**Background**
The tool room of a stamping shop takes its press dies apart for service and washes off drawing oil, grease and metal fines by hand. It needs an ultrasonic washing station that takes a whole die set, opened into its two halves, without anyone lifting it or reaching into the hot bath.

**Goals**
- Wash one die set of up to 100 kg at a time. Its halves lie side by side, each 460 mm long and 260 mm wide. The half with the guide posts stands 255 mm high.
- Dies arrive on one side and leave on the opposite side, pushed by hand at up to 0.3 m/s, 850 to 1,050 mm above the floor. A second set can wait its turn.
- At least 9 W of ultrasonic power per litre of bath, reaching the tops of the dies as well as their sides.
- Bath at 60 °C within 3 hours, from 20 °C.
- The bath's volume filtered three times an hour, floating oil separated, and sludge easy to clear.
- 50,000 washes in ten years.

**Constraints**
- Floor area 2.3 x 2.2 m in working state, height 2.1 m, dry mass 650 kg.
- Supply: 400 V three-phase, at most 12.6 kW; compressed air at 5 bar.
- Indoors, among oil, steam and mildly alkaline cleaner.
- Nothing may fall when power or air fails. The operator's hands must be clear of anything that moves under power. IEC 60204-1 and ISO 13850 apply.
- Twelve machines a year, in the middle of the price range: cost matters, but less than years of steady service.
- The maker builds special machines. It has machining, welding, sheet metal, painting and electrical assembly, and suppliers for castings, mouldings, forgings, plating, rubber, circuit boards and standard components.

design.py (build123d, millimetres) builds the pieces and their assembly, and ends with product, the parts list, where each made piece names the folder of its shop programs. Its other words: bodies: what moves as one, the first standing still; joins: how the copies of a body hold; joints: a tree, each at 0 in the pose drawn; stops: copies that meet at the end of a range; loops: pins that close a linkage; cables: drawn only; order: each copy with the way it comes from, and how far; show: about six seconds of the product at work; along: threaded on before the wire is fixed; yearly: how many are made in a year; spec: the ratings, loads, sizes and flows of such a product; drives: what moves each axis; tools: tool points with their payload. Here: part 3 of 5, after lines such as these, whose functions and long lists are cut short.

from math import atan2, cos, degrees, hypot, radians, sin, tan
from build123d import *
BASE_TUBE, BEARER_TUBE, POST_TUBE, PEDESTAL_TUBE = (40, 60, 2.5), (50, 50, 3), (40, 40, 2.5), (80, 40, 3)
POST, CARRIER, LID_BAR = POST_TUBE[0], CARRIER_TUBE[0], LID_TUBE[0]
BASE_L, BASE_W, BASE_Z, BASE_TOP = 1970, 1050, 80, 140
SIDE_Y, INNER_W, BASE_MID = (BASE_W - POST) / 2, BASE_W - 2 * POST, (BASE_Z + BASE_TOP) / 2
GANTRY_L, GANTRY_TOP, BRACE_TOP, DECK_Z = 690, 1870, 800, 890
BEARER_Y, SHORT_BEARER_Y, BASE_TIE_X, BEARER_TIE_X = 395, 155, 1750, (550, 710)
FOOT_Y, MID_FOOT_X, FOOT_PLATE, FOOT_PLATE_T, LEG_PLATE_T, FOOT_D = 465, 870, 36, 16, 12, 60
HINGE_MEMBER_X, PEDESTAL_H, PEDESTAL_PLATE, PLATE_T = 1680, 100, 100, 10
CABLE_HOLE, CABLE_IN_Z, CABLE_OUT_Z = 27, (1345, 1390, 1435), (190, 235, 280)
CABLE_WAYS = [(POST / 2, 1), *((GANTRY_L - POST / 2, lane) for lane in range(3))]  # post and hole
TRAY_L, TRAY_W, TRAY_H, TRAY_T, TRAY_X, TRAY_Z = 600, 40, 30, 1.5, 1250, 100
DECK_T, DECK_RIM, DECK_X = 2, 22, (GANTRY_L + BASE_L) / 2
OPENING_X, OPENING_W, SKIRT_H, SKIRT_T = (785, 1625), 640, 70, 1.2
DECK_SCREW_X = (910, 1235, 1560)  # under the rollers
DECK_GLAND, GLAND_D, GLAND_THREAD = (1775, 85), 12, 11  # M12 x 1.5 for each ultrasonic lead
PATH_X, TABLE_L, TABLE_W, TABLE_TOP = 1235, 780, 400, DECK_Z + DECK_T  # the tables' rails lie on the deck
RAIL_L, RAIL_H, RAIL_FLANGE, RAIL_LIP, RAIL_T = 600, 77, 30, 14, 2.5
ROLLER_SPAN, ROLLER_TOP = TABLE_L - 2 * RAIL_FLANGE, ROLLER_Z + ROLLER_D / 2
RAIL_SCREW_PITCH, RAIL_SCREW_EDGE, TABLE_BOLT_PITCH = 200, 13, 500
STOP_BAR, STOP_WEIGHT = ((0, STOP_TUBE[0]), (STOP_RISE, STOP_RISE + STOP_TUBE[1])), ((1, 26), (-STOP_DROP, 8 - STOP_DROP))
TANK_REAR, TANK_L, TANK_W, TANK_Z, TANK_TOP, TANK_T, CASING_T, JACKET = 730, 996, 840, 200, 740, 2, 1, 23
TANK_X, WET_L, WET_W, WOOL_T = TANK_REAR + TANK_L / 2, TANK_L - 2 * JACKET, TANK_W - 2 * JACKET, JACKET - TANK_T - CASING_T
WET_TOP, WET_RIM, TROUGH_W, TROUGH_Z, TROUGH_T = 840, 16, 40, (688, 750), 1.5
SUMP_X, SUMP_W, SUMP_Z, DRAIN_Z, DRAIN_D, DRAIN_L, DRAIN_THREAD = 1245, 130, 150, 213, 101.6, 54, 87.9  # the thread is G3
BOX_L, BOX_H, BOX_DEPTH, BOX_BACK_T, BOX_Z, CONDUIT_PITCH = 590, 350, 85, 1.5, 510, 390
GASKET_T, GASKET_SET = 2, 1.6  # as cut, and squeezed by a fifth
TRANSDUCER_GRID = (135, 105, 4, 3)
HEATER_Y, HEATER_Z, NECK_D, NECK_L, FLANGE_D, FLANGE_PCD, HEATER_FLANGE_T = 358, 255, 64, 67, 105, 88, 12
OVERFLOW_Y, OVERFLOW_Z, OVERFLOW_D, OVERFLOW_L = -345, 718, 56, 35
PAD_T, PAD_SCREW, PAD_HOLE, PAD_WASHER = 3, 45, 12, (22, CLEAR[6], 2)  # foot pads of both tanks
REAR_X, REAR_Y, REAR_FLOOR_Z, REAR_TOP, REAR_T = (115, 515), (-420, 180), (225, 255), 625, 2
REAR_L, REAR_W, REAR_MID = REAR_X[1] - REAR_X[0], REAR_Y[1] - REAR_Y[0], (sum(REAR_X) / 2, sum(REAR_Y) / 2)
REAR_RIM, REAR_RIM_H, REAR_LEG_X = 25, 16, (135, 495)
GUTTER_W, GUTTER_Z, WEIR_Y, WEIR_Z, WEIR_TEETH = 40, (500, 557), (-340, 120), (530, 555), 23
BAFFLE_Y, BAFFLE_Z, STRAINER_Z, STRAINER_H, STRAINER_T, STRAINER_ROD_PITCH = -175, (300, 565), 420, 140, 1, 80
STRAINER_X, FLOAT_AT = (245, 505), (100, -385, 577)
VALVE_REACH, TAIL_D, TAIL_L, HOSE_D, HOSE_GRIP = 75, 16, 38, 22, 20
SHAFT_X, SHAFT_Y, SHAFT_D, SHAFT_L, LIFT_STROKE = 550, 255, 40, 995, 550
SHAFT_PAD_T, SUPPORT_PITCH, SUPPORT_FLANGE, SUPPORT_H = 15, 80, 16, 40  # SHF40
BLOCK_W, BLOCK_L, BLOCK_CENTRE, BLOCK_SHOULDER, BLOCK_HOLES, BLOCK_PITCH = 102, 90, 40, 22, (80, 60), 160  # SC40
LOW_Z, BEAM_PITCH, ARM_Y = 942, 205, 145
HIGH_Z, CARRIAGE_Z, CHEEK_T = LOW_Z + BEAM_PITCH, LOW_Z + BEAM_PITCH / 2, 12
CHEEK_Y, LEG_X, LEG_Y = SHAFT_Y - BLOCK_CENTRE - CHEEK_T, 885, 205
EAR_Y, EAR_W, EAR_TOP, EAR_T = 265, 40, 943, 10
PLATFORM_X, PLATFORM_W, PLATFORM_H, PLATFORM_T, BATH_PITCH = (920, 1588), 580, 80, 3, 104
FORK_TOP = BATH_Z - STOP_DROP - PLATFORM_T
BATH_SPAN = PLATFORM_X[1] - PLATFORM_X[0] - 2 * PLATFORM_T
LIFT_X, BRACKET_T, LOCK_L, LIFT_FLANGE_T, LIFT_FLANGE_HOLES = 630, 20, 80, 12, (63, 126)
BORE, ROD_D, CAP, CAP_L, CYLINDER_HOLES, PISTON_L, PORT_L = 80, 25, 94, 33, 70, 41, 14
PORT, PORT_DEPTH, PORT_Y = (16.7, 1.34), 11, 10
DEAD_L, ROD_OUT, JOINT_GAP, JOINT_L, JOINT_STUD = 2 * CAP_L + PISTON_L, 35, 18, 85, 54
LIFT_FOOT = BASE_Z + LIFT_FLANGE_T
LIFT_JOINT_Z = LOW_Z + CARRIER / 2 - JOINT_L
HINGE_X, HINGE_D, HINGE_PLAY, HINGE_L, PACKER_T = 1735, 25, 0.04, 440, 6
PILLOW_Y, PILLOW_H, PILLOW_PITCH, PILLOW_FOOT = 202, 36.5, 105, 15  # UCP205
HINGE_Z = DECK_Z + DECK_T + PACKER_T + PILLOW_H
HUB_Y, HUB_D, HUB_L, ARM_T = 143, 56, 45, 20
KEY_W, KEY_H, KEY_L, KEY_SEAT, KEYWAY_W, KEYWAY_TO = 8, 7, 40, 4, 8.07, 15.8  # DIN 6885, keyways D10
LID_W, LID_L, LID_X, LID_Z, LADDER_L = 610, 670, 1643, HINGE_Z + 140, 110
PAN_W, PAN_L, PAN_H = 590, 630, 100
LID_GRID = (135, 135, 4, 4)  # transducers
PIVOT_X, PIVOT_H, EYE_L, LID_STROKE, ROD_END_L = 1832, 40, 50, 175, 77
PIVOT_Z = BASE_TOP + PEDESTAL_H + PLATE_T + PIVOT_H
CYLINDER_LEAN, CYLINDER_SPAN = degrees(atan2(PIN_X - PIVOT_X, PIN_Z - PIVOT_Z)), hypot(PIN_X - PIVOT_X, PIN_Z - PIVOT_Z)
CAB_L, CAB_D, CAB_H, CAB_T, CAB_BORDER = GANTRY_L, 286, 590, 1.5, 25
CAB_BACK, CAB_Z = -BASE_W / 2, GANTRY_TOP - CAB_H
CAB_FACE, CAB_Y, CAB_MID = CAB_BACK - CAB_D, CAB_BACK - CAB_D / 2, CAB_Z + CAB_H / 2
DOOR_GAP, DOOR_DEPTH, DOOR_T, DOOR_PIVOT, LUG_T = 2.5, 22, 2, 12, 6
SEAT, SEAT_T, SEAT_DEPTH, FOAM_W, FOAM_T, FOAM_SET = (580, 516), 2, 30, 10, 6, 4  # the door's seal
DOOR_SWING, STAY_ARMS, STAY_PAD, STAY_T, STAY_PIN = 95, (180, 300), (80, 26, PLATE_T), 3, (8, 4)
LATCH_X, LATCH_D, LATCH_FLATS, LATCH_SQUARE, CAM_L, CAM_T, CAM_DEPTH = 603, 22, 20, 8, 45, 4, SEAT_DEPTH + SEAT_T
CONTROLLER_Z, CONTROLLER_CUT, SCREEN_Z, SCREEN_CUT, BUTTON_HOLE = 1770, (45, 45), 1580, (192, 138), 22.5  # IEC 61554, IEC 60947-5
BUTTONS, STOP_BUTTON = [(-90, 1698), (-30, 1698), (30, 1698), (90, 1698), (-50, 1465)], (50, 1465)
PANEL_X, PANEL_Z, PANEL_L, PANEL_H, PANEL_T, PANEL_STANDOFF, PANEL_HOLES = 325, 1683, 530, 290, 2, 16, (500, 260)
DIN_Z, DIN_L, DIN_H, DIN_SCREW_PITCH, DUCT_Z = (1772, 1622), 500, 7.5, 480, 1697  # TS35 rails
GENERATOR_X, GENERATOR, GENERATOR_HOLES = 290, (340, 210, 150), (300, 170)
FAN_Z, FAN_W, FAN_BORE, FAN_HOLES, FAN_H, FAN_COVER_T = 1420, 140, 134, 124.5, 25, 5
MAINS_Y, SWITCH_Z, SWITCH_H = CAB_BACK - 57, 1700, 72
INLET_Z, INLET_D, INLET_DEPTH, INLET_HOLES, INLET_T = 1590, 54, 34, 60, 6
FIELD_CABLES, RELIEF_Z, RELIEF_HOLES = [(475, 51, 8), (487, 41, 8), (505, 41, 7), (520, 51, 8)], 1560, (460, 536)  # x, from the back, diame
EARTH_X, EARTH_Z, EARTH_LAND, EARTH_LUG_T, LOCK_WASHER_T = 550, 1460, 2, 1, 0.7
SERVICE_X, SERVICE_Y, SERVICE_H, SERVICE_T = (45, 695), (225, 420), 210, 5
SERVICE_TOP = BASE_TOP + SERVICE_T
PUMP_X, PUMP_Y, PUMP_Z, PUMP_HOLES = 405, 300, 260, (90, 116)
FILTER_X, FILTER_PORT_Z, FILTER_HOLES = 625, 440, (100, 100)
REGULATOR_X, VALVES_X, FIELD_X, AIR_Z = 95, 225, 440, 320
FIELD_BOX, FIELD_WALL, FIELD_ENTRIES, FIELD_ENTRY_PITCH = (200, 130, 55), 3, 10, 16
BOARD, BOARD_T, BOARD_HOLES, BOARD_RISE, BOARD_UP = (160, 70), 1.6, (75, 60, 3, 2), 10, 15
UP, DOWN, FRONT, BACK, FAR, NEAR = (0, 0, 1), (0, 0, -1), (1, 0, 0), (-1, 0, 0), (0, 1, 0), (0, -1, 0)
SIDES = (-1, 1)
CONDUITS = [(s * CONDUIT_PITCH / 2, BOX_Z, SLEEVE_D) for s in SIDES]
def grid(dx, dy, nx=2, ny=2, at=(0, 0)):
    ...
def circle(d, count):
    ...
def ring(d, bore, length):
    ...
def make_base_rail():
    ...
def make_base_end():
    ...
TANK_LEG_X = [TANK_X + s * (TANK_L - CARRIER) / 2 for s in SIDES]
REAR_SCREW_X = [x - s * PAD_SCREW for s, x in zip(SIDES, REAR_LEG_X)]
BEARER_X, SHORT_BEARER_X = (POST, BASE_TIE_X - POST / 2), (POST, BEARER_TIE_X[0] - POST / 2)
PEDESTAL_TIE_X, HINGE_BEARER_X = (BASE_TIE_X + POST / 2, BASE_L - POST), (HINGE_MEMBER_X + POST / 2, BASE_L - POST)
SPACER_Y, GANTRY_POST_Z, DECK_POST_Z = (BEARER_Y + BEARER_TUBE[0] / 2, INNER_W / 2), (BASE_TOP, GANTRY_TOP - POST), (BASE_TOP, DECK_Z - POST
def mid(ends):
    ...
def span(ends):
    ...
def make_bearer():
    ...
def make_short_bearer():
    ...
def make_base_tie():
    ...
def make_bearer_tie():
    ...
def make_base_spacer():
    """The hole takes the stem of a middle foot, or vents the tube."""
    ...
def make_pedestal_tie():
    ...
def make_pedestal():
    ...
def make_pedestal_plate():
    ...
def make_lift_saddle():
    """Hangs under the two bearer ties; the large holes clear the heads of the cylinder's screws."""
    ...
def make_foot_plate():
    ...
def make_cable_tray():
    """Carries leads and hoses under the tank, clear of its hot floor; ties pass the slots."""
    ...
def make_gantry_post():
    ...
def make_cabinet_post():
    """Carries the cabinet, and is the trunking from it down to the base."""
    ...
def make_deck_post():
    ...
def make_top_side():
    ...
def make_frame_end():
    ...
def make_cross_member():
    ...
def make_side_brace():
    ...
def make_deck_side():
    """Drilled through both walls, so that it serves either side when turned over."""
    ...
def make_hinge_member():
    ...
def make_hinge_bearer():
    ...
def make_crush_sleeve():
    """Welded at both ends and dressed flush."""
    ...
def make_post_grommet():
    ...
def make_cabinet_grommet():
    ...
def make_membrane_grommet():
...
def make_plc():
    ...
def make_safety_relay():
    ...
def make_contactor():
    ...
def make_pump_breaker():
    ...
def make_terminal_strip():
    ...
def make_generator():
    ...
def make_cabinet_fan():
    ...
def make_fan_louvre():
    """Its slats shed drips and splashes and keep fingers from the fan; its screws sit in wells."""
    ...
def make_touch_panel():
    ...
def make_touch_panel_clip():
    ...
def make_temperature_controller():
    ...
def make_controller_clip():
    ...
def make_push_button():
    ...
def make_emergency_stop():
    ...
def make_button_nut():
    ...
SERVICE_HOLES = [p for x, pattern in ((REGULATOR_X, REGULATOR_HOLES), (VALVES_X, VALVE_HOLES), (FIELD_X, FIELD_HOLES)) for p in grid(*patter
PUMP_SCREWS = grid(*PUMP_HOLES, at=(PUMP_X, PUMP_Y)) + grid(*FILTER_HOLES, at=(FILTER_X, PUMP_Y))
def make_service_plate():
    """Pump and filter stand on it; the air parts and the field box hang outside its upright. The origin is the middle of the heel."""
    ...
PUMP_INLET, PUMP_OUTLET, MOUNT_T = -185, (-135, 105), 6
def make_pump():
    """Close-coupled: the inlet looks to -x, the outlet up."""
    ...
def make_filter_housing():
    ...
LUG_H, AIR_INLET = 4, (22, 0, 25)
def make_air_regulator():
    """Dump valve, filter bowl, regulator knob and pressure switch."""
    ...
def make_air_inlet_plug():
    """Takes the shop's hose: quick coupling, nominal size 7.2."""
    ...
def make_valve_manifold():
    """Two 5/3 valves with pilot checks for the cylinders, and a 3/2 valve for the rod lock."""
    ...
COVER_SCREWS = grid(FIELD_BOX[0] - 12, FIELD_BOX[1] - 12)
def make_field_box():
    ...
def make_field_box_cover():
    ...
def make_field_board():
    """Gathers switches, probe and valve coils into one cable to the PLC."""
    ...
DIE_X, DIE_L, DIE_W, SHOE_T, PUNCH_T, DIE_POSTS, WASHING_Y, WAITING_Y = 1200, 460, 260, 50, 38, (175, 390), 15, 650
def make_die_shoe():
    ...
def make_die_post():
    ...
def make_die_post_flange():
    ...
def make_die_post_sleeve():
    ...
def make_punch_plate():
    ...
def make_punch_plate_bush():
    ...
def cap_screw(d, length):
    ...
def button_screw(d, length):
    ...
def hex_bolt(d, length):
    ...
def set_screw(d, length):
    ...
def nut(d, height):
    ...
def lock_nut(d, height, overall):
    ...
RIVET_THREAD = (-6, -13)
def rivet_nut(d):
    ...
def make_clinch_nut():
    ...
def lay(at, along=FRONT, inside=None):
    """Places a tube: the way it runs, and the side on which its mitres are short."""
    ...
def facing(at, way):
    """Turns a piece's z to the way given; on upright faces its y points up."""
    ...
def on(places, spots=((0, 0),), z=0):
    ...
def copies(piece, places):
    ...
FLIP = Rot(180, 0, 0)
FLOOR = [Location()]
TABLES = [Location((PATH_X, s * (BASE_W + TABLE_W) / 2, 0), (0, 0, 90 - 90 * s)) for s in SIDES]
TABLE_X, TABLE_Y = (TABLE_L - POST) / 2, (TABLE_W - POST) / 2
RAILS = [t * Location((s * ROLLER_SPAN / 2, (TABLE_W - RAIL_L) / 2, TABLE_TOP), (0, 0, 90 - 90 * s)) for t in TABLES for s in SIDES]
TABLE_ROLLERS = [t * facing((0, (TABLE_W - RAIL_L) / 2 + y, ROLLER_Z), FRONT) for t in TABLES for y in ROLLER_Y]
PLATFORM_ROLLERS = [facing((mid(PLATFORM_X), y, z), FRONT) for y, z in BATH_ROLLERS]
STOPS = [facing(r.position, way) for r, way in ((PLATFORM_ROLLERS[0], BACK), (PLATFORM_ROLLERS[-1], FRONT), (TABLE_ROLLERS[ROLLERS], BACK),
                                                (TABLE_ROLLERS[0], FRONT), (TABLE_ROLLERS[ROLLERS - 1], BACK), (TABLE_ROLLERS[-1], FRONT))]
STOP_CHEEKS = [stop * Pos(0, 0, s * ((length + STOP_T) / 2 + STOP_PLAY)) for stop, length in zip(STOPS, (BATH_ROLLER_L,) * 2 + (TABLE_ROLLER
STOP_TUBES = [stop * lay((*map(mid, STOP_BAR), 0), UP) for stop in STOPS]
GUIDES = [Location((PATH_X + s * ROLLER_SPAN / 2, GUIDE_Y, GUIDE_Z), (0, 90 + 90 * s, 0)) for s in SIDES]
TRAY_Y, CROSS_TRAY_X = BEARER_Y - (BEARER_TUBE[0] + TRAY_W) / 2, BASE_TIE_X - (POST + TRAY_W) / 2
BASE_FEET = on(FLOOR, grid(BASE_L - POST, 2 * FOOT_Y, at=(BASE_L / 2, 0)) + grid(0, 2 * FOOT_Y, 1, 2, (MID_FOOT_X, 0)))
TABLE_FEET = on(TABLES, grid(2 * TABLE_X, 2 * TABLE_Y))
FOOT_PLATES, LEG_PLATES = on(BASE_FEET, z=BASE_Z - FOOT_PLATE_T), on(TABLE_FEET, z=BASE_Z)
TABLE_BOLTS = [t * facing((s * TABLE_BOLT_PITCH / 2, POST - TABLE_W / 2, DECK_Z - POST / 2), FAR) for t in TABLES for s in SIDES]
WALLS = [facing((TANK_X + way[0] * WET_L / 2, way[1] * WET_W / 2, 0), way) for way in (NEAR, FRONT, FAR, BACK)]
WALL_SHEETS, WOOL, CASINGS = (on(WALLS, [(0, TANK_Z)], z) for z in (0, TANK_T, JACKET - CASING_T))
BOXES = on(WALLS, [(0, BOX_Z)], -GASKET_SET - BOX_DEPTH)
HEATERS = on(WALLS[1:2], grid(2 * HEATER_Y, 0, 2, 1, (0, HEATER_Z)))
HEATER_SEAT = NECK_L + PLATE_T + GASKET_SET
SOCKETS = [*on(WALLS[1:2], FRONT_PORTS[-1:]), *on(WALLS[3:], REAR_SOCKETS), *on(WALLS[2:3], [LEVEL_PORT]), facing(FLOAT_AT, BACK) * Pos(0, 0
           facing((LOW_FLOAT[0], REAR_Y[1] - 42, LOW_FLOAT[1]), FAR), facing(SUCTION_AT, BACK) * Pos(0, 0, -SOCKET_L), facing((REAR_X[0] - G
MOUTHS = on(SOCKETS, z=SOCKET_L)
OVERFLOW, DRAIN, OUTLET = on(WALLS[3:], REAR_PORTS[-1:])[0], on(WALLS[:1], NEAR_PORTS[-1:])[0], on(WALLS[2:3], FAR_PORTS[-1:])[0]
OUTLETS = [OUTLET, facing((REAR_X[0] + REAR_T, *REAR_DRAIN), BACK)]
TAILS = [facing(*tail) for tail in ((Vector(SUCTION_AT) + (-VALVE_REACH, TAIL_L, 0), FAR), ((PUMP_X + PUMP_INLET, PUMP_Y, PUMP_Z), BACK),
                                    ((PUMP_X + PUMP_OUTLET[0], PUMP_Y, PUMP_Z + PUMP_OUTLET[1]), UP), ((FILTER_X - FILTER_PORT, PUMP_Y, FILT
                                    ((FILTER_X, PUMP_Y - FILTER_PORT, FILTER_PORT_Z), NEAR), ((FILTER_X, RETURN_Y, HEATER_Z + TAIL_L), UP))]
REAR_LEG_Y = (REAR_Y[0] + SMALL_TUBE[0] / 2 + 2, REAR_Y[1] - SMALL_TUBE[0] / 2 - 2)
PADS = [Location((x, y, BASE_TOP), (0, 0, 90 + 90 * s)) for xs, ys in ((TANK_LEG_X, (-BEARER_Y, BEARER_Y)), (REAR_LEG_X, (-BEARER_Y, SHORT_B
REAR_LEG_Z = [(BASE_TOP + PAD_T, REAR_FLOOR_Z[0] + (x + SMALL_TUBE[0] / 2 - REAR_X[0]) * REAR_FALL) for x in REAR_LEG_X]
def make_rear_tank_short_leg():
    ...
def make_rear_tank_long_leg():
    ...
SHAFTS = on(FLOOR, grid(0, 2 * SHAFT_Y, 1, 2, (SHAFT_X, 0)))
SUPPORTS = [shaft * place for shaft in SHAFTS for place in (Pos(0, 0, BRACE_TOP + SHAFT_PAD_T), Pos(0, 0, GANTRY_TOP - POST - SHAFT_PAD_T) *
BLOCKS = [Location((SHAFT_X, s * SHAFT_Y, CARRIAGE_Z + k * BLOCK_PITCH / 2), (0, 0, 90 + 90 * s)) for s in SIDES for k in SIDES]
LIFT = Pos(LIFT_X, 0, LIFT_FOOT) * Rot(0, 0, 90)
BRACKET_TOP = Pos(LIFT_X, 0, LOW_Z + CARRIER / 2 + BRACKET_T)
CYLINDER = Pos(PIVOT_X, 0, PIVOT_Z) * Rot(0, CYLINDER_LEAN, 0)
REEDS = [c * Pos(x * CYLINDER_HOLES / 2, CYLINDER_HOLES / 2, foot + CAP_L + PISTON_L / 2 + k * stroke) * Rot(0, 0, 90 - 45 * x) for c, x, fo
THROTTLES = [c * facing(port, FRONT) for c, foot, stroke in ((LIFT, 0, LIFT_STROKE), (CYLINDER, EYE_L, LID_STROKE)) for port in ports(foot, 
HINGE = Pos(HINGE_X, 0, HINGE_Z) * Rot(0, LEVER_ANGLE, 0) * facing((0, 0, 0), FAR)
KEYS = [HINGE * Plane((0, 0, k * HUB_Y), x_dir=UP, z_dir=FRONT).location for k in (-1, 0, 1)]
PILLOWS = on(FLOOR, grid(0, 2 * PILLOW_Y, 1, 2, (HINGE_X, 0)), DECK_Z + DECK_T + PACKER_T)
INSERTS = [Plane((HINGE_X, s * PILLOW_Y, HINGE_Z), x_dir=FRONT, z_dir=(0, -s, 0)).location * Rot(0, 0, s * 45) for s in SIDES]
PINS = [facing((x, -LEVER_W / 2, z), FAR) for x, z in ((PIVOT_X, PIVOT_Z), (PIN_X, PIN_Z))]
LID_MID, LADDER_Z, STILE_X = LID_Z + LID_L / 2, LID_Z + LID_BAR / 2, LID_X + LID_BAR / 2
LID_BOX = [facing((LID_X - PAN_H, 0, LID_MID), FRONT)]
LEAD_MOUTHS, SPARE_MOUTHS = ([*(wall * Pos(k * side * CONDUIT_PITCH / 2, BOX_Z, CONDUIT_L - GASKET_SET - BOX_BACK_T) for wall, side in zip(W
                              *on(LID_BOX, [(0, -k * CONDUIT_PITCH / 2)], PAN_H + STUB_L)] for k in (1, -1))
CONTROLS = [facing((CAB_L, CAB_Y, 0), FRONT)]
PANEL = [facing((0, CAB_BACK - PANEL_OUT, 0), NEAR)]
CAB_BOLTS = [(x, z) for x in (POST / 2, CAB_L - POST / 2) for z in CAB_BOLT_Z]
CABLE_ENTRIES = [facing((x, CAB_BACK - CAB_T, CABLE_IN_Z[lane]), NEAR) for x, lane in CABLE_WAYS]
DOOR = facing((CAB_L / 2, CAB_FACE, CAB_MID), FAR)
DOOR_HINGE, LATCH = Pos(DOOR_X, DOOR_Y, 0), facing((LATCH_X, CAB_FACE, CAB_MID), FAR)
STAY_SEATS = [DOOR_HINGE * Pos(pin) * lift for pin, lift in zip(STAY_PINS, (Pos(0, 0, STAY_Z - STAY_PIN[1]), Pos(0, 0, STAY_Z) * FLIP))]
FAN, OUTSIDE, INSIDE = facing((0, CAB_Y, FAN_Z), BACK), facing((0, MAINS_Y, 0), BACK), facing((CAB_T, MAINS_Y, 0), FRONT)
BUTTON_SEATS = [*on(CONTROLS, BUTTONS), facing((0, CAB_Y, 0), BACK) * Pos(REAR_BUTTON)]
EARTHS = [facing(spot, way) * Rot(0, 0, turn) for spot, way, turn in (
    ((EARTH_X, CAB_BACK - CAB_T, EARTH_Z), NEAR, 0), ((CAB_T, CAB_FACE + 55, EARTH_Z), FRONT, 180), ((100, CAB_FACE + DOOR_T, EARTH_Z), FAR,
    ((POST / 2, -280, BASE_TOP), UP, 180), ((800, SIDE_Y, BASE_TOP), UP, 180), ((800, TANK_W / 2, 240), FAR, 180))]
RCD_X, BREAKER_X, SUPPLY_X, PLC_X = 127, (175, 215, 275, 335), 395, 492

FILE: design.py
SAFETY_X, TWO_HAND_X, CONTACTOR_X, TERMINALS_X = 115, 155, (195, 255, 315, 375), 485
SERVICE = facing((0, SERVICE_Y[1], AIR_Z), FAR)
REGULATOR, VALVES, FIELD = (Pos(x, 0, 0) * SERVICE for x in (REGULATOR_X, VALVES_X, FIELD_X))

# Where bolts and screws enter the tubes
DECK_FIXINGS = [Pos(x, s * SIDE_Y, DECK_Z) for s in SIDES for x in DECK_SCREW_X]
RAIL_FIXINGS = on(TABLES, grid(TABLE_L - 2 * RAIL_SCREW_EDGE, RAIL_SCREW_PITCH), TABLE_TOP)
PAD_FIXINGS, SERVICE_FIXINGS = on(PADS, [(PAD_SCREW, 0)]), [Pos(x, BEARER_Y, BASE_TOP) for x in REAR_SCREW_X]
CABINET_FIXINGS = [facing((x, -INNER_W / 2, z), FAR) for x, z in CAB_BOLTS]
TABLE_FIXINGS = [facing((PATH_X + k * TABLE_BOLT_PITCH / 2, s * INNER_W / 2, DECK_Z - POST / 2), (0, -s, 0)) for s in SIDES for k in SIDES]
PILLOW_FIXINGS = on(PILLOWS, grid(PILLOW_PITCH, 0, 2, 1), -PACKER_T - DECK_T)

DIES = [Pos(DIE_X, WASHING_Y, ROLLER_TOP - LIFT_STROKE), Pos(DIE_X, WAITING_Y, ROLLER_TOP)]
SHOES, PUNCHES = on(DIES, [(-DIE_W / 2, 0)]), on(DIES, [(DIE_W / 2, 0)])


def railed(row, *xs):
    return on(PANEL, [(x, DIN_Z[row]) for x in xs], DIN_H)


if __name__ == "__main__":
    m10x25, m6x12, m8x16, m4x8 = cap_screw(10, 25), cap_screw(6, 12), hex_bolt(8, 16), button_screw(4, 8)
    m10x30, m6x20, m4x12, m5x16, m10 = cap_screw(10, 30), cap_screw(6, 20), button_screw(4, 12), button_screw(5, 16), nut(10, 8.4)
    assembly = Compound(children=[
        *copies(make_base_rail(), [lay((BASE_L / 2, s * SIDE_Y, BASE_MID), (-s, 0, 0)) for s in SIDES]),  # Base rail
        *copies(make_base_end(), [lay((BASE_L / 2 + s * (BASE_L - POST) / 2, 0, BASE_MID), (0, s, 0)) for s in SIDES]),  # Base end
        lay((BASE_TIE_X, 0, BASE_MID), FAR) * make_base_tie(),  # Base tie-1
        *copies(make_bearer(), [Pos(mid(BEARER_X), s * BEARER_Y, BASE_TOP - BEARER_TUBE[1] / 2) for s in SIDES]),  # Bearer
        *copies(make_bearer_tie(), [lay((x, 0, BASE_MID), FAR) for x in BEARER_TIE_X]),  # Bearer tie
        Pos(mid(SHORT_BEARER_X), SHORT_BEARER_Y, BASE_TOP - BEARER_TUBE[1] / 2) * make_short_bearer(),  # Short bearer-1
        *copies(make_base_spacer(), [lay((x, s * mid(SPACER_Y), BASE_MID), (0, s, 0)) for s in SIDES for x in (BEARER_TIE_X[1], MID_FOOT_X)]),  # Base spacer
        Pos(mid(PEDESTAL_TIE_X), 0, BASE_MID) * make_pedestal_tie(),  # Pedestal tie-1
        lay((PIVOT_X, 0, BASE_TOP + PEDESTAL_H / 2), UP) * make_pedestal(),  # Pedestal-1
        Pos(PIVOT_X, 0, BASE_TOP + PEDESTAL_H) * make_pedestal_plate(),  # Pedestal plate-1
        Pos(LIFT_X, 0, BASE_Z - PLATE_T) * make_lift_saddle(),  # Lift saddle-1
        *copies(make_cable_tray(), [*(Pos(TRAY_X, s * TRAY_Y, TRAY_Z) for s in SIDES), lay((CROSS_TRAY_X, 0, TRAY_Z), FAR)]),  # Cable tray
        *copies(make_cabinet_post(), [lay((x, -SIDE_Y, mid(GANTRY_POST_Z)), UP) for x in (POST / 2, GANTRY_L - POST / 2)]),  # Cabinet post
        *copies(make_gantry_post(), [lay((x, SIDE_Y, mid(GANTRY_POST_Z)), UP) for x in (POST / 2, GANTRY_L - POST / 2)]),  # Gantry post
        *copies(make_deck_post(), [lay((BASE_L - POST / 2, s * SIDE_Y, mid(DECK_POST_Z)), UP) for s in SIDES]),  # Deck post
        *copies(make_top_side(), [lay((GANTRY_L / 2, s * SIDE_Y, GANTRY_TOP - POST / 2), (-s, 0, 0)) for s in SIDES]),  # Top side
        *copies(make_frame_end(), [lay((x - POST / 2, 0, z - POST / 2), way) for x, z, way in ((POST, GANTRY_TOP, NEAR), (GANTRY_L, GANTRY_TOP, FAR), (BASE_L, DECK_Z, FAR))]),  # Frame end
        *copies(make_side_brace(), [Pos(GANTRY_L / 2, s * SIDE_Y, BRACE_TOP - POST / 2) for s in SIDES]),  # Side brace
        *copies(make_deck_side(), [lay((DECK_X, s * SIDE_Y, DECK_Z - POST / 2), FRONT, (0, -s, 0)) for s in SIDES]),  # Deck side
        *copies(make_cross_member(), [lay((x, 0, z - POST / 2), FAR) for x, z in ((SHAFT_X, GANTRY_TOP), (SHAFT_X, BRACE_TOP), (GANTRY_L + POST / 2, DECK_Z))]),  # Cross member
        lay((HINGE_MEMBER_X, 0, DECK_Z - POST / 2), FAR) * make_hinge_member(),  # Hinge member-1
        *copies(make_hinge_bearer(), [Pos(mid(HINGE_BEARER_X), s * PILLOW_Y, DECK_Z - POST / 2) for s in SIDES]),  # Hinge bearer
        *copies(make_shaft_foot_pad(), on(SHAFTS, z=BRACE_TOP)),  # Shaft foot pad
        *copies(make_shaft_head_pad(), on(SHAFTS, z=GANTRY_TOP - POST - SHAFT_PAD_T)),  # Shaft head pad
        *copies(make_crush_sleeve(), on(CABINET_FIXINGS + TABLE_FIXINGS + PILLOW_FIXINGS + TABLE_BOLTS, z=-POST)),  # Crush sleeve
        *copies(rivet_nut(5), DECK_FIXINGS + RAIL_FIXINGS),  # Small rivet nut
        *copies(rivet_nut(6), PAD_FIXINGS + SERVICE_FIXINGS),  # Rivet nut
        *copies(make_post_grommet(), [facing((x, -INNER_W / 2, CABLE_OUT_Z[lane]), FAR) for x, lane in CABLE_WAYS]),  # Post grommet
        CABLE_ENTRIES[0] * make_membrane_grommet(),  # Membrane grommet-1
        *copies(make_cabinet_grommet(), CABLE_ENTRIES[1:]),  # Cabinet grommet
        *copies(make_foot_plate(), FOOT_PLATES),  # Foot plate
        *copies(make_levelling_foot(), BASE_FEET + TABLE_FEET),  # Levelling foot
        *copies(nut(16, 14.8), on(FOOT_PLATES + LEG_PLATES, z=-14.8)),  # Foot nut
        Pos(DECK_X, 0, DECK_Z) * make_deck(),  # Deck-1
        *copies(make_deck_skirt(), [Location((mid(OPENING_X), 0, DECK_Z - SKIRT_H), (0, 0, a)) for a in (0, 180)]),  # Deck skirt
        *copies(m5x16, on(DECK_FIXINGS, z=DECK_T)),  # Deck screw

        *copies(make_table_leg(), [t * lay((s * TABLE_X, k * TABLE_Y, mid(TABLE_LEG_Z)), UP, (0, -k, 0)) for t in TABLES for s in SIDES for k in SIDES]),  # Table leg
        *copies(make_leg_plate(), LEG_PLATES),  # Leg plate
        *copies(make_table_head(), [t * lay((s * TABLE_X, 0, TABLE_TOP - POST / 2), (0, -s, 0), DOWN) for t in TABLES for s in SIDES]),  # Table head
        *copies(make_table_rung(), [t * lay((s * TABLE_X, 0, BASE_Z + POST / 2), FAR) for t in TABLES for s in SIDES]),  # Table rung
        *copies(make_table_stretcher(), [t * Pos(0, k * TABLE_Y, z - POST / 2) for t in TABLES for k, z in ((-1, BASE_Z + POST), (1, BASE_Z + POST), (1, TABLE_TOP))]),  # Table stretcher
        *copies(make_table_link(), on(TABLES, [(0, -TABLE_Y)], TABLE_TOP - POST / 2)),  # Table link
        *copies(make_roller_rail(), RAILS),  # Roller rail
        GUIDES[0] * make_rear_guide(),  # Rear guide-1
        GUIDES[1] * make_front_guide(),  # Front guide-1
        *copies(m5x16, on(RAIL_FIXINGS, z=RAIL_T)),  # Rail screw
        *copies(make_table_roller(), TABLE_ROLLERS),  # Table roller
        *copies(make_table_axle(), TABLE_ROLLERS),  # Table axle
        *copies(make_table_axle_ring(), [r * end * Pos(0, 0, -ROLLER_SPAN / 2) for r in TABLE_ROLLERS for end in (Location(), FLIP)]),  # Table axle ring
        *copies(m8x16, [r * end * Pos(0, 0, ROLLER_SPAN / 2 + RAIL_T) for end in (Location(), FLIP) for r in TABLE_ROLLERS]),  # Axle bolt
        *copies(hex_bolt(10, 90), TABLE_BOLTS),  # Table bolt
        *copies(m10, TABLE_FIXINGS),  # Table nut

        Pos(TANK_X, 0, TANK_Z) * make_tank_floor(),  # Tank floor-1
        WALL_SHEETS[0] * make_tank_near_wall(),  # Tank near wall-1
        WALL_SHEETS[1] * make_tank_front_wall(),  # Tank front wall-1
        WALL_SHEETS[2] * make_tank_far_wall(),  # Tank far wall-1
        WALL_SHEETS[3] * make_tank_rear_wall(),  # Tank rear wall-1
        Pos(TANK_REAR + JACKET, 0, TROUGH_Z[0]) * make_overflow_trough(),  # Overflow trough-1
        WOOL[0] * make_near_insulation(),  # Near insulation-1
        WOOL[1] * make_front_insulation(),  # Front insulation-1
        WOOL[2] * make_far_insulation(),  # Far insulation-1
        WOOL[3] * make_rear_insulation(),  # Rear insulation-1
        CASINGS[0] * make_near_casing(),  # Near casing-1
        CASINGS[1] * make_front_casing(),  # Front casing-1
        CASINGS[2] * make_far_casing(),  # Far casing-1
        CASINGS[3] * make_rear_casing(),  # Rear casing-1
        *copies(make_tank_leg(), [lay((x, s * BEARER_Y, (BASE_TOP + PAD_T + TANK_Z) / 2), UP) for x in TANK_LEG_X for s in SIDES]),  # Tank leg
        *copies(make_leg_pad(), PADS),  # Leg pad

        *copies(ring(*PAD_WASHER), on(PAD_FIXINGS, z=PAD_T)),  # Pad washer
        *copies(hex_bolt(6, 20), on(PAD_FIXINGS, z=PAD_T + PAD_WASHER[2])),  # Pad screw
        *copies(make_conduit_sleeve(), on(WALLS, CONDUITS)),  # Conduit sleeve
        *copies(make_heater_neck(), HEATERS),  # Heater neck
        *copies(make_heater_flange(), on(HEATERS, z=NECK_L)),  # Heater flange
        *copies(make_heater_gasket(), on(HEATERS, z=NECK_L + PLATE_T)),  # Heater gasket
        *copies(make_heater(), on(HEATERS, z=HEATER_SEAT)),  # Heater
        *copies(make_heater_cap(), on(HEATERS, z=HEATER_SEAT + HEATER_FLANGE_T)),  # Heater cap
        *copies(cap_screw(6, 25), on(HEATERS, circle(FLANGE_PCD, 6), HEATER_SEAT + HEATER_FLANGE_T)),  # Flange screw
        *copies(make_tank_socket(), SOCKETS),  # Tank socket
        MOUTHS[0] * make_socket_plug(),  # Socket plug-1
        MOUTHS[1] * make_angle_valve(),  # Return valve-1
        MOUTHS[6] * Rot(0, 0, 90) * make_angle_valve(),  # Suction valve-1
        MOUTHS[7] * make_oil_cock(),  # Oil cock-1
        *copies(make_drain_valve(), on(OUTLETS, z=OVERFLOW_L)),  # Drain valve
        *copies(make_hose_clip(), on(TAILS, z=-HOSE_GRIP / 2)),  # Hose clip
        MOUTHS[2] * make_temperature_probe(),  # Temperature probe-1
        *copies(make_level_switch(), MOUTHS[3:6]),  # Level switch
        DRAIN * make_drain_socket(),  # Drain socket-1
        DRAIN * Pos(0, 0, DRAIN_L) * make_drain_plug(),  # Drain plug-1
        *copies(make_overflow_socket(), [OVERFLOW, *OUTLETS]),  # Overflow socket
        OVERFLOW * Pos(0, 0, OVERFLOW_L - 18) * make_overflow_pipe(),  # Overflow pipe-1
        *copies(make_transducer_box(), BOXES),  # Transducer box
        *copies(make_transducer(), on(BOXES, grid(*TRANSDUCER_GRID), TANK_T) + on(LID_BOX, grid(*LID_GRID), TANK_T)),  # Transducer
        *copies(make_box_back(), on(BOXES, z=BOX_DEPTH - BOX_BACK_T)),  # Box back
        *copies(make_conduit(), on(WALLS, CONDUITS, -GASKET_SET - BOX_BACK_T)),  # Conduit
        *copies(make_conduit_gasket(), on(WALLS, CONDUITS, -GASKET_T)),  # Conduit gasket
        *copies(nut(20, 10), on(WALLS, CONDUITS, JACKET)),  # Conduit nut
        *copies(make_cable_gland(), [*LEAD_MOUTHS, Pos(*DECK_GLAND, DECK_Z + DECK_T)]),  # Cable gland
        Pos(*DECK_GLAND, DECK_Z) * FLIP * nut(GLAND_D, 3),  # Gland nut-1
        *copies(make_conduit_plug(), SPARE_MOUTHS),  # Conduit plug

        Pos(*REAR_MID, REAR_TOP) * make_rear_tank_shell(),  # Rear tank shell-1
        facing((REAR_X[1], REAR_MID[1], REAR_TOP), BACK) * make_rear_tank_front(),  # Rear tank front-1
        facing((REAR_MID[0], REAR_Y[0] + REAR_T, REAR_TOP), NEAR) * make_rear_tank_side(),  # Rear tank side-1
        facing((REAR_MID[0], REAR_Y[1], REAR_TOP), NEAR) * make_rear_tank_far_side(),  # Rear tank far side-1
        Pos(*REAR_MID, REAR_TOP) * make_rear_tank_rim(),  # Rear tank rim-1
        Pos(REAR_X[0], REAR_MID[1], GUTTER_Z[0]) * make_oil_gutter(),  # Oil gutter-1
        facing((REAR_MID[0], BAFFLE_Y, mid(BAFFLE_Z)), FAR) * make_baffle(),  # Baffle-1
        *copies(make_strainer_rod(), [facing((REAR_X[0] + REAR_T, mid(STRAINER_Y) + s * STRAINER_ROD_PITCH / 2, STRAINER_Z - 4), FRONT) for s in SIDES]),  # Strainer rod
        Pos(mid(STRAINER_X), mid(STRAINER_Y), STRAINER_Z) * make_strainer(),  # Strainer-1
        facing((mid(STRAINER_X), STRAINER_Y[0] + STRAINER_T, STRAINER_Z + STRAINER_H - 10), FAR) * make_strainer_handle(),  # Strainer handle-1
        *copies(make_rear_tank_short_leg(), [lay((REAR_LEG_X[0], y, mid(REAR_LEG_Z[0])), UP, BACK) for y in REAR_LEG_Y]),  # Rear tank short leg
        *copies(make_rear_tank_long_leg(), [lay((REAR_LEG_X[1], y, mid(REAR_LEG_Z[1])), UP, BACK) for y in REAR_LEG_Y]),  # Rear tank long leg

        *copies(make_guide_shaft(), SUPPORTS[::2]),  # Guide shaft
        *copies(make_shaft_support(), SUPPORTS),  # Shaft support
        *copies(m10x30, [s * facing(SUPPORT_CLAMP, FAR) for s in SUPPORTS]),  # Clamp screw
        *copies(m10x30, on(SUPPORTS, grid(0, SUPPORT_PITCH, 1, 2), SUPPORT_FLANGE)),  # Support screw
        *copies(make_bearing_block(), BLOCKS),  # Bearing block
        *copies(cap_screw(8, 75), on([b * facing((0, -BLOCK_SHOULDER, 0), NEAR) for b in BLOCKS], grid(*BLOCK_HOLES))),  # Block screw
        *copies(make_carriage_plate(), [facing((SHAFT_X, s * CHEEK_Y, CARRIAGE_Z), (0, s, 0)) for s in SIDES]),  # Carriage plate
        *copies(make_carriage_beam(), [lay((SHAFT_X, 0, z), FAR) for z in (LOW_Z, HIGH_Z)]),  # Carriage beam
        *copies(make_carriage_post(), [lay((SHAFT_X, s * ARM_Y, CARRIAGE_Z), UP) for s in SIDES]),  # Carriage post
        *copies(make_carrier_arm(), [Pos((SHAFT_X + LEG_X) / 2, s * ARM_Y, z) for z in (LOW_Z, HIGH_Z) for s in SIDES]),  # Carrier arm
        lay((LEG_X, 0, HIGH_Z), FAR) * make_carrier_head(),  # Carrier head-1
        *copies(make_carrier_leg(), [lay((LEG_X, s * LEG_Y, mid(LEG_Z)), UP) for s in SIDES]),  # Carrier leg
        *copies(make_carrier_fork(), [lay((mid(FORK_X), s * LEG_Y, FORK_TOP - CARRIER / 2), FRONT, UP) for s in SIDES]),  # Carrier fork
        *copies(make_fork_tie(), [lay((PATH_X, 0, FORK_TOP - CARRIER / 2), FAR), lay((LEG_X, 0, LOW_Z), FAR)]),  # Fork tie
        *copies(make_lifting_ear(), [facing((LEG_X - CARRIER / 2 + EAR_T, s * EAR_Y, EAR_TOP), (-s, 0, 0)) for s in SIDES]),  # Lifting ear
        *copies(make_platform_rail(), [Location((x, 0, FORK_TOP), (0, 0, a)) for x, a in zip(PLATFORM_X, (0, 180))]),  # Platform rail
        *copies(make_bath_roller(), PLATFORM_ROLLERS),  # Bath roller
        *copies(make_bath_axle(), PLATFORM_ROLLERS),  # Bath axle
        *copies(make_bath_axle_ring(), [r * end * Pos(0, 0, -BATH_SPAN / 2) for r in PLATFORM_ROLLERS for end in (Location(), FLIP)]),  # Bath axle ring
        *copies(m8x16, [r * end * Pos(0, 0, span(PLATFORM_X) / 2) for end in (Location(), FLIP) for r in PLATFORM_ROLLERS]),  # Bath axle bolt
        *copies(make_stop_cheek(), STOP_CHEEKS),  # Stop cheek
        *copies(make_stop_bar(), STOP_TUBES[:2]),  # Stop bar
        *copies(make_stop_weight(), on(STOPS[:2], [tuple(map(mid, STOP_WEIGHT))])),  # Stop weight
        *copies(make_gate_bar(), STOP_TUBES[2:]),  # Gate bar
        *copies(make_gate_weight(), on(STOPS[2:], [tuple(map(mid, STOP_WEIGHT))])),  # Gate weight
        Pos(LIFT_X, 0, LOW_Z + CARRIER / 2) * make_lift_bracket(),  # Lift bracket-1
        Pos(LIFT_X, 0, BASE_Z) * make_lift_flange(),  # Lift flange-1
        LIFT * make_lift_cylinder(),  # Lift cylinder-1
        LIFT * make_lift_piston_rod(),  # Lift piston rod-1
        *copies(m10x30, on([Pos(LIFT_X, 0, BASE_Z) * FLIP], grid(CYLINDER_HOLES, CYLINDER_HOLES))),  # Cylinder screw
        *copies(m10x25, on([Pos(LIFT_X, 0, LIFT_FOOT)], grid(*LIFT_FLANGE_HOLES))),  # Saddle screw
        *copies(make_floating_joint(), [Pos(LIFT_X, 0, LIFT_JOINT_Z), CYLINDER * Pos(0, 0, LID_SHOULDER + JOINT_GAP)]),  # Floating joint
        *copies(nut(20, 10), [Pos(LIFT_X, 0, LIFT_JOINT_Z - 10), CYLINDER * Pos(0, 0, LID_SHOULDER + JOINT_GAP - 10), CYLINDER * Pos(0, 0, CYLINDER_SPAN - ROD_END_L - 10), BRACKET_TOP * Pos(0, 0, 18)]),  # Rod nut
        BRACKET_TOP * nut(20, 18),  # Bracket nut-1
        *copies(make_reed_switch(), REEDS),  # Reed switch
        *copies(make_flow_control(), THROTTLES),  # Flow control

        *copies(make_hinge_packer(), on(PILLOWS, z=-PACKER_T)),  # Hinge packer
        *copies(make_pillow_block(), PILLOWS),  # Pillow block
        *copies(cap_screw(10, 80), on(PILLOWS, grid(PILLOW_PITCH, 0, 2, 1), PILLOW_FOOT)),  # Pillow screw
        *copies(lock_nut(10, 8.4, 11.4), [p * FLIP for p in on(PILLOW_FIXINGS, z=-POST)]),  # Pillow nut
        *copies(make_bearing_insert(), INSERTS),  # Bearing insert
        *copies(set_screw(6, 5), [i * facing((HINGE_D / 2 + 5, 0, INSERT_SCREW_Z), FRONT) for i in INSERTS]),  # Insert set screw
        HINGE * make_hinge_shaft(),  # Hinge shaft-1
        *copies(make_key(), on(KEYS, z=HINGE_D / 2 - KEY_SEAT)),  # Key
        *copies(set_screw(8, 12), on(KEYS, z=HINGE_D / 2 - KEY_SEAT + KEY_H + 12)),  # Hub set screw
        *copies(make_lid_hub(), [HINGE * Pos(0, 0, s * HUB_Y) for s in SIDES]),  # Lid hub
        HINGE * make_lid_lever(),  # Lid lever-1
        *copies(make_lid_arm(), [facing((HINGE_X, s * HUB_Y, HINGE_Z), NEAR) for s in SIDES]),  # Lid arm
        *copies(make_lid_rail(), [lay((STILE_X, 0, LADDER_Z), FAR, UP), lay((STILE_X, 0, LID_Z + LID_L - LID_BAR / 2), FAR, DOWN), lay((LID_X + LADDER_L - LID_BAR / 2, 0, LADDER_Z), FAR, BACK)]),  # Lid rail
        *copies(make_lid_stile(), [lay((STILE_X, s * (LID_W - LID_BAR) / 2, LID_MID), UP, (0, -s, 0)) for s in SIDES]),  # Lid stile
        *copies(make_lid_end_rung(), [lay((STILE_X + LADDER_L / 2, s * (LID_W - LID_BAR) / 2, LADDER_Z), FRONT, (0, -s, 0)) for s in SIDES]),  # Lid end rung
        *copies(make_lid_rung(), [Pos(LID_X + LADDER_L / 2, s * HUB_Y, LADDER_Z) for s in SIDES]),  # Lid rung
        *copies(make_lid_pan(), LID_BOX),  # Lid pan
        *copies(make_lid_back(), on(LID_BOX, z=PAN_H - BOX_BACK_T)),  # Lid back
        *copies(make_lid_stub(), [facing((LID_X, 0, LID_MID + s * CONDUIT_PITCH / 2), FRONT) for s in SIDES]),  # Lid stub
        Pos(PIVOT_X, 0, PIVOT_Z - PIVOT_H) * make_clevis_bracket(),  # Clevis bracket-1
        *copies(m10x25, on([Pos(PIVOT_X, 0, PIVOT_Z - PIVOT_H)], grid(CYLINDER_HOLES, CYLINDER_HOLES), 12)),  # Clevis screw
        CYLINDER * make_lid_cylinder(),  # Lid cylinder-1
        CYLINDER * make_lid_piston_rod(),  # Lid piston rod-1
        CYLINDER * Pos(0, 0, CYLINDER_SPAN) * make_rod_end(),  # Rod end-1
        *copies(make_clevis_pin(), PINS),  # Clevis pin
        *copies(make_circlip(), on(PINS, z=PIN_GROOVE + 0.05)),  # Circlip

        Pos(CAB_L / 2, CAB_BACK, CAB_Z) * make_cabinet_body(),  # Cabinet body-1
        Pos(CAB_L / 2, CAB_Y + CAB_T / 2, GANTRY_TOP - CAB_T) * make_cabinet_roof(),  # Cabinet roof-1
        Pos(CAB_L / 2, CAB_Y, CAB_Z) * make_cabinet_floor(),  # Cabinet floor-1
        DOOR * make_cabinet_face(),  # Cabinet face-1
        DOOR * make_cabinet_door(),  # Cabinet door-1
        DOOR * Pos(0, 0, DOOR_T) * make_door_gasket(),  # Door gasket-1
        DOOR * Pos(0, 0, SEAT_DEPTH) * make_seat_plate(),  # Seat plate-1
        *copies(make_seat_collar(), [DOOR * Location((0, 0, DOOR_T + FOAM_SET), (0, 0, a)) for a in (0, 180)]),  # Seat collar
        *copies(make_door_lug(), [DOOR_HINGE * Pos(0, 0, z) for z in DOOR_LUG_Z]),  # Door lug
        *copies(make_stay_screw(), [DOOR_HINGE * Pos(0, 0, DOOR_LUG_Z[0] + LUG_T), DOOR_HINGE * Pos(0, 0, DOOR_LUG_Z[1]) * FLIP]),  # Pivot screw
        LATCH * make_latch_housing(),  # Latch housing-1
        LATCH * make_latch_spindle(),  # Latch spindle-1
        LATCH * Pos(0, 0, DOOR_T) * nut(LATCH_D, 5),  # Latch nut-1
        LATCH * Pos(0, 0, CAM_DEPTH) * make_latch_cam(),  # Latch cam-1
        LATCH * Pos(0, 0, CAM_DEPTH + CAM_T) * button_screw(6, 12),  # Cam screw-1
        *copies(make_stay_pad(), on(STAY_SEATS, z=-STAY_PAD[2])),  # Stay pad
        *copies(make_stay_screw(), STAY_SEATS),  # Stay screw
        STAY_SEATS[0] * Location((0, 0, (STAY_PIN[1] - STAY_T) / 2), (0, 0, STAY_SHUT.get_angle(Vector(FRONT)))) * make_door_stay(),  # Door stay-1
        *copies(hex_bolt(10, 55), CABINET_FIXINGS),  # Cabinet bolt
        *copies(m10, [facing((x, CAB_BACK - CAB_T - 2, z), NEAR) for x, z in CAB_BOLTS]),  # Cabinet nut
        *copies(ring(20, 10.5, 2), [facing((x, CAB_BACK - CAB_T, z), NEAR) for x, z in CAB_BOLTS]),  # Cabinet washer
        *copies(make_earth_stud(), EARTHS),  # Earth stud
        *copies(make_earth_lug(), on(EARTHS, z=EARTH_LAND)),  # Earth lug
        *copies(ring(11, 6.4, LOCK_WASHER_T), on(EARTHS, z=EARTH_LAND + EARTH_LUG_T)),  # Earth lock washer
        *copies(nut(6, 5.2), on(EARTHS, z=EARTH_LAND + EARTH_LUG_T + LOCK_WASHER_T)),  # Earth nut
        *copies(make_weld_standoff(), on(PANEL, grid(*PANEL_HOLES, at=(PANEL_X, PANEL_Z)), -PANEL_T - PANEL_STANDOFF)),  # Weld standoff
        *copies(make_mounting_plate(), on(PANEL, [(PANEL_X, PANEL_Z)], -PANEL_T)),  # Mounting plate
        *copies(m6x12, on(PANEL, grid(*PANEL_HOLES, at=(PANEL_X, PANEL_Z)))),  # Plate screw
        *copies(make_din_rail(), on(PANEL, [(PANEL_X, z) for z in DIN_Z])),  # DIN rail
        *copies(make_wiring_duct(), on(PANEL, [(PANEL_X, DUCT_Z)])),  # Wiring duct
        *copies(m4x8, on(PANEL, RAIL_SCREWS, 1)),  # DIN screw
        *copies(make_clinch_nut(), [p * FLIP for p in on(PANEL, RAIL_SCREWS + RELIEF_SCREWS, -PANEL_T)]),  # Clinch nut
        *copies(make_strain_relief(), on(PANEL, [(mid(RELIEF_HOLES), RELIEF_Z)])),  # Strain relief
        *copies(m4x12, on(PANEL, RELIEF_SCREWS, RELIEF_FOOT)),  # Relief screw
        OUTSIDE * Pos(0, INLET_Z) * make_mains_inlet(),  # Mains inlet-1
        *copies(button_screw(4, 16), on([OUTSIDE], grid(INLET_HOLES, INLET_HOLES, at=(0, INLET_Z)), INLET_T)),  # Inlet screw
        *copies(lock_nut(4, 3.2, 5), on([INSIDE], grid(INLET_HOLES, INLET_HOLES, at=(0, INLET_Z)))),  # Inlet nut
        INSIDE * Pos(0, SWITCH_Z) * make_main_switch(),  # Main switch-1
        OUTSIDE * Pos(0, SWITCH_Z) * make_isolator_handle(),  # Isolator handle-1
        *copies(make_residual_current_breaker(), railed(0, RCD_X)),  # Residual current breaker
        *copies(make_control_breaker(), railed(0, BREAKER_X[0])),  # Control breaker
        *copies(make_heater_breaker(), railed(0, BREAKER_X[1])),  # Heater breaker
        *copies(make_generator_breaker(), railed(0, BREAKER_X[2])),  # Generator breaker
        *copies(make_pump_breaker(), railed(0, BREAKER_X[3])),  # Pump breaker
        *copies(make_power_supply(), railed(0, SUPPLY_X)),  # Power supply
        *copies(make_plc(), railed(0, PLC_X)),  # PLC
        *copies(make_safety_relay(), railed(1, SAFETY_X)),  # Safety relay
        *copies(make_contactor(), railed(1, *CONTACTOR_X)),  # Contactor
        *copies(make_safety_relay(), railed(1, TWO_HAND_X)),  # Two hand relay
        *copies(make_terminal_strip(), railed(1, TERMINALS_X)),  # Terminal strip
        Pos(GENERATOR_X, CAB_Y, CAB_Z + CAB_T) * make_generator(),  # Generator-1
        *copies(m6x12, on([Pos(GENERATOR_X, CAB_Y, CAB_Z) * FLIP], grid(*GENERATOR_HOLES))),  # Generator screw
        facing((CAB_T, CAB_Y, FAN_Z), FRONT) * make_cabinet_fan(),  # Cabinet fan-1
        FAN * make_fan_louvre(),  # Fan louvre-1
        *copies(button_screw(4, 40), on([FAN], grid(FAN_HOLES, FAN_HOLES), FAN_COVER_T)),  # Fan screw
        *copies(lock_nut(4, 3.2, 5), on([FAN * FLIP], grid(FAN_HOLES, FAN_HOLES), CAB_T + FAN_H)),  # Fan nut
        *copies(make_touch_panel(), on(CONTROLS, [(0, SCREEN_Z)])),  # Touch panel
        *copies(make_touch_panel_clip(), on(CONTROLS, [(0, SCREEN_Z)], -CAB_T)),  # Touch panel clip
        *copies(make_temperature_controller(), on(CONTROLS, [(0, CONTROLLER_Z)])),  # Temperature controller
        *copies(make_controller_clip(), on(CONTROLS, [(0, CONTROLLER_Z)], -CAB_T)),  # Controller clip
        *copies(make_push_button(), BUTTON_SEATS),  # Push button
        *copies(make_emergency_stop(), on(CONTROLS, [STOP_BUTTON])),  # Emergency stop
        *copies(make_button_nut(), on(BUTTON_SEATS + on(CONTROLS, [STOP_BUTTON]), z=-CAB_T - 6)),  # Button nut

        Pos(mid(SERVICE_X), SERVICE_Y[1], BASE_TOP) * make_service_plate(),  # Service plate-1
        *copies(m6x20, on(SERVICE_FIXINGS, z=SERVICE_T)),  # Service screw
        Pos(PUMP_X, PUMP_Y, SERVICE_TOP) * make_pump(),  # Pump-1
        Pos(FILTER_X, PUMP_Y, SERVICE_TOP) * make_filter_housing(),  # Filter housing-1
        *copies(cap_screw(5, 12), on(FLOOR, PUMP_SCREWS, SERVICE_TOP + MOUNT_T)),  # Pump screw
        REGULATOR * make_air_regulator(),  # Air regulator-1
        REGULATOR * facing(AIR_INLET, FRONT) * make_air_inlet_plug(),  # Air inlet plug-1
        VALVES * make_valve_manifold(),  # Valve manifold-1
        FIELD * make_field_box(),  # Field box-1
        *copies(button_screw(5, 10), [facing((x, SERVICE_Y[1] + LUG_H, z), FAR) for x, z in SERVICE_HOLES]),  # Lug screw
        FIELD * Pos(0, BOARD_UP, BOARD_RISE) * make_field_board(),  # Field board-1
        *copies(cap_screw(3, 8), on([FIELD], grid(*BOARD_HOLES, at=(0, BOARD_UP)), BOARD_RISE + BOARD_T)),  # Board screw

        FIELD * Pos(0, 0, FIELD_BOX[2]) * make_field_box_cover(),  # Field box cover-1
        *copies(m4x12, on([FIELD], COVER_SCREWS, FIELD_BOX[2] + FIELD_WALL)),  # Cover screw

        *copies(make_die_shoe(), SHOES),  # Die shoe
        *copies(make_die_post(), on(SHOES, grid(*DIE_POSTS))),  # Die post
        *copies(make_die_post_flange(), on(SHOES, grid(*DIE_POSTS), SHOE_T)),  # Die post flange
        *copies(make_die_post_sleeve(), on(SHOES, grid(*DIE_POSTS), SHOE_T + 45)),  # Die post sleeve
        *copies(make_punch_plate(), PUNCHES),  # Punch plate
        *copies(make_punch_plate_bush(), on(PUNCHES, grid(*DIE_POSTS), PUNCH_T)),  # Punch plate bush
    ])


# ---------------------------------------------------------------- product

STEEL, STAINLESS, SHEET_STEEL = "mild steel S235", "stainless steel 304", "steel DC01"
BLUE, INDIGO, TEAL, BROWN, GREEN, VIOLET = "#3f6ea3 paint", "#44599f paint", "#66a9bd stainless steel", "#a8503a paint", "#6a9c55 stainless steel", "#6f6d98 paint"
PALE, GREY, DARK, BLACK, BLASTED = "#cfcdca paint", "#8b8a88 paint", "#3c3c3e plastic", "black plastic", "#777572 stainless steel"


def made(material, finish, *names):
    return {name: {"folder": name.lower().replace(" ", "_"), "material": material, "finish": finish} for name in names}


def bought(what, finish, material, grams, *threads, **more):
    return {"bought": what, "finish": finish, "material": material, "grams": grams, **({"threads": list(threads)} if threads else {}), **more}


def standard(what, *names, finish="zinc steel"):
    return {name: {"bought": what, "finish": finish} for name in names}


def thread(d, pitch, start, end, male=False):
    """A thread between two points, or two heights on the z axis."""
    start, end = (p if isinstance(p, tuple) else (0, 0, p) for p in (start, end))
    return {"male": male, "d": d, "pitch": pitch, "from": start, "to": end}


def tapped(d, pitch, z, spots):
    return [thread(d, pitch, (x, y, z[0]), (x, y, z[1])) for x, y in spots]


def air_ports(*mouths):
    return [thread(*PORT, (x, y, z), (x - PORT_DEPTH, y, z)) for x, y, z in mouths]


def n(name, *numbers):
    return [f"{name}-{k}" for k in numbers or (1,)]


def each(name, last, first=1):
    return n(name, *range(first, last + 1))


def ones(*names):
    return [f"{name}-1" for name in names]


def share(name, count, k):
    """The copies of a piece that belong to the k-th of several like units."""
    return each(name, count * k, count * (k - 1) + 1)


def join(how, many, few):
    """Joins the many, in equal runs, to the few."""
    return [[a, few[k * len(few) // len(many)], how] for k, a in enumerate(many)]


def weld(many, few):
    return join("weld", many, few)


def weld_across(these, those):
    return [[a, b, "weld"] for a in these for b in those]


ALUMINIUM = "aluminium 6061-T6"
TABLE_ROLLER, BATH_ROLLER = "gravity conveyor roller 50 x 710, ball bearings, loose axle 12 tapped M8, two spacer rings", "stainless immersion roller 50 x 644, open ends, plain bearings, loose axle 12 tapped M8, two spacer rings"
LIFT_CYLINDER, LID_CYLINDER = "pneumatic cylinder bore 80 stroke 550 at 5 bar, cushioned, with 5000 N rod lock", "pneumatic cylinder bore 80 stroke 175 at 5 bar, cushioned, with rear eye"
HEATER, PILLOW, FIELD_CASE = "flanged immersion heater 400 V 4000 W with thermostat and thermal cut-out", "pillow block bearing UCP205", "flanged enclosure 200 x 130 x 58 IP65 with membrane entries"
QUARTER_TURN = "sealed quarter-turn latch M22, 8 mm square key, grip 32"

pieces = {
    **made(STEEL, BLUE, "Base rail", "Base end", "Base tie", "Bearer", "Bearer tie", "Short bearer", "Base spacer", "Pedestal tie", "Pedestal", "Pedestal plate",
           "Lift saddle", "Cabinet post", "Gantry post", "Deck post", "Top side", "Frame end", "Side brace", "Deck side", "Cross member", "Hinge member",
           "Hinge bearer", "Shaft foot pad", "Shaft head pad", "Foot plate", "Crush sleeve", "Service plate"),
    **made(STEEL, INDIGO, "Table leg", "Table head", "Table rung", "Table stretcher", "Table link", "Leg plate"),
    **made(SHEET_STEEL, BLUE, "Cable tray"),
    **made(SHEET_STEEL, "#9a9db4 paint", "Roller rail"),
    **made(STEEL, "#9a9db4 paint", "Rear guide", "Front guide"),
    **made(STAINLESS, "#cfcdca stainless steel", "Deck"),
    **made(STAINLESS, BLASTED, "Deck skirt", "Near casing", "Front casing", "Far casing", "Rear casing", "Tank leg", "Leg pad", "Rear tank shell", "Rear tank front", "Rear tank side",
           "Rear tank far side", "Rear tank rim", "Oil gutter", "Baffle", "Strainer", "Rear tank short leg", "Rear tank long leg", "Lifting ear", "Lift bracket", "Lid stub", "Conduit"),
    **made(STAINLESS, "stainless steel", "Tank floor", "Tank near wall", "Tank front wall", "Tank far wall", "Tank rear wall", "Conduit sleeve", "Heater neck",
           "Heater flange", "Tank socket", "Box back", "Strainer rod", "Strainer handle", "Overflow trough", "Platform rail", "Door stay",
           "Stop cheek", "Stop bar", "Stop weight", "Gate bar", "Gate weight"),
    # What dips into the bath is bare, oxide-coloured stainless: cavitation would strip a coat.
    **made(STAINLESS, TEAL, "Carriage beam", "Carriage post", "Carrier arm", "Carrier head", "Carrier leg", "Carrier fork", "Fork tie"),
    **made(STAINLESS, "#6f6d98 stainless steel", "Carriage plate"),
    **made(STAINLESS, GREEN, "Lid pan", "Lid back", "Transducer box"),
    **made(STEEL, BROWN, "Lid hub", "Lid arm", "Lid rail", "Lid stile", "Lid end rung", "Lid rung"),
    **made(STEEL, "zinc steel", "Lift flange", "Hinge packer"),
    **made("steel C45", GREY, "Lid lever"),
    **made("steel C45", "#c25ab4 zinc steel", "Hinge shaft"),
    **made("alloy steel 42CrMo4", "blackened steel", "Clevis pin"),
    **made("hardened shaft steel", "#48484a steel", "Guide shaft"),
    **made("rubber NBR", "black rubber", "Heater gasket", "Conduit gasket"),
    **made(SHEET_STEEL, VIOLET, "Cabinet body", "Cabinet floor"),
    **made(SHEET_STEEL, "white paint", "Cabinet roof"),
    **made(SHEET_STEEL, GREY, "Cabinet face", "Cabinet door", "Seat plate", "Seat collar"),
    **made("foam", "black rubber", "Door gasket"),  # closed-cell EPDM
    **made(STEEL, GREY, "Door lug", "Stay pad"),
    **made("galvanised steel DX51D", "zinc steel", "Mounting plate"),
    **made("FR4", "green", "Field board"),
    **standard("ISO4762 M10x30", "Support screw", "Clamp screw", "Cylinder screw", finish="blackened steel"),
    **standard("ISO4762 M10x25", "Saddle screw", "Clevis screw", finish="blackened steel"),
    **standard("ISO4762 M10x80", "Pillow screw", finish="blackened steel"),
    **standard("ISO4762 M8x75", "Block screw", finish="blackened steel"),
    **standard("ISO4762 M6x12", "Plate screw", "Generator screw"),
    **standard("ISO4762 M6x20", "Service screw"),
    **standard("ISO4017 M6x20", "Pad screw"),
    **standard("ISO4762 M5x12", "Pump screw"),
    **standard("ISO4762 M6x25", "Flange screw", finish="stainless steel"),
    **standard("ISO4762 M3x8", "Board screw"),
    **standard("ISO7380 M5x16", "Deck screw", "Rail screw", finish="stainless steel"),
    **standard("ISO7380 M5x10", "Lug screw", finish="stainless steel"),
    **standard("ISO7380 M4x8", "DIN screw"),
    **standard("ISO7380 M4x16", "Inlet screw"),
    **standard("ISO7380 M6x12", "Cam screw"),
    **standard("ISO7380 M4x12", "Relief screw", "Cover screw"),
    **standard("ISO7380 M4x40", "Fan screw"),
    **standard("ISO10511 M4", "Fan nut", "Inlet nut"),
    **standard("ISO7089 M10", "Cabinet washer"),
    **standard("ISO4017 M8x16", "Axle bolt", finish="blackened steel"),
    **standard("ISO4017 M8x16", "Bath axle bolt", finish="stainless steel"),
    **standard("ISO4017 M10x55", "Cabinet bolt"),
    **standard("ISO4017 M10x90", "Table bolt"),
    **standard("ISO4032 M6", "Earth nut"),
    **standard("ISO7040 M10", "Pillow nut"),
    **standard("ISO4032 M10", "Table nut", "Cabinet nut"),
    **standard("ISO4032 M16", "Foot nut"),
    **standard("ISO4032 M20x1.5", "Bracket nut"),
    **standard("ISO4035 M20x1.5", "Conduit nut", finish=BLASTED),
    **standard("ISO4035 M20x1.5", "Rod nut"),
    **standard("ISO4026 M6x5", "Insert set screw", finish="blackened steel"),
    **standard("ISO4026 M8x12", "Hub set screw", finish="blackened steel"),
    **standard("CLINCH M4", "Clinch nut"),
    **standard("GLAND M12", "Cable gland", finish=DARK),
    "Small rivet nut": bought("flush blind rivet nut M5", "zinc steel", STEEL, 2, thread(5, 0.8, *RIVET_THREAD)),
    "Rivet nut": bought("flush blind rivet nut M6", "zinc steel", STEEL, 3, thread(6, 1, *RIVET_THREAD)),
    "Post grommet": bought("cable grommet for a 27 hole, wall 2.5", "black rubber", "rubber EPDM", 1),
    "Cabinet grommet": bought("cable grommet for a 27 hole, wall 4", "black rubber", "rubber EPDM", 1),
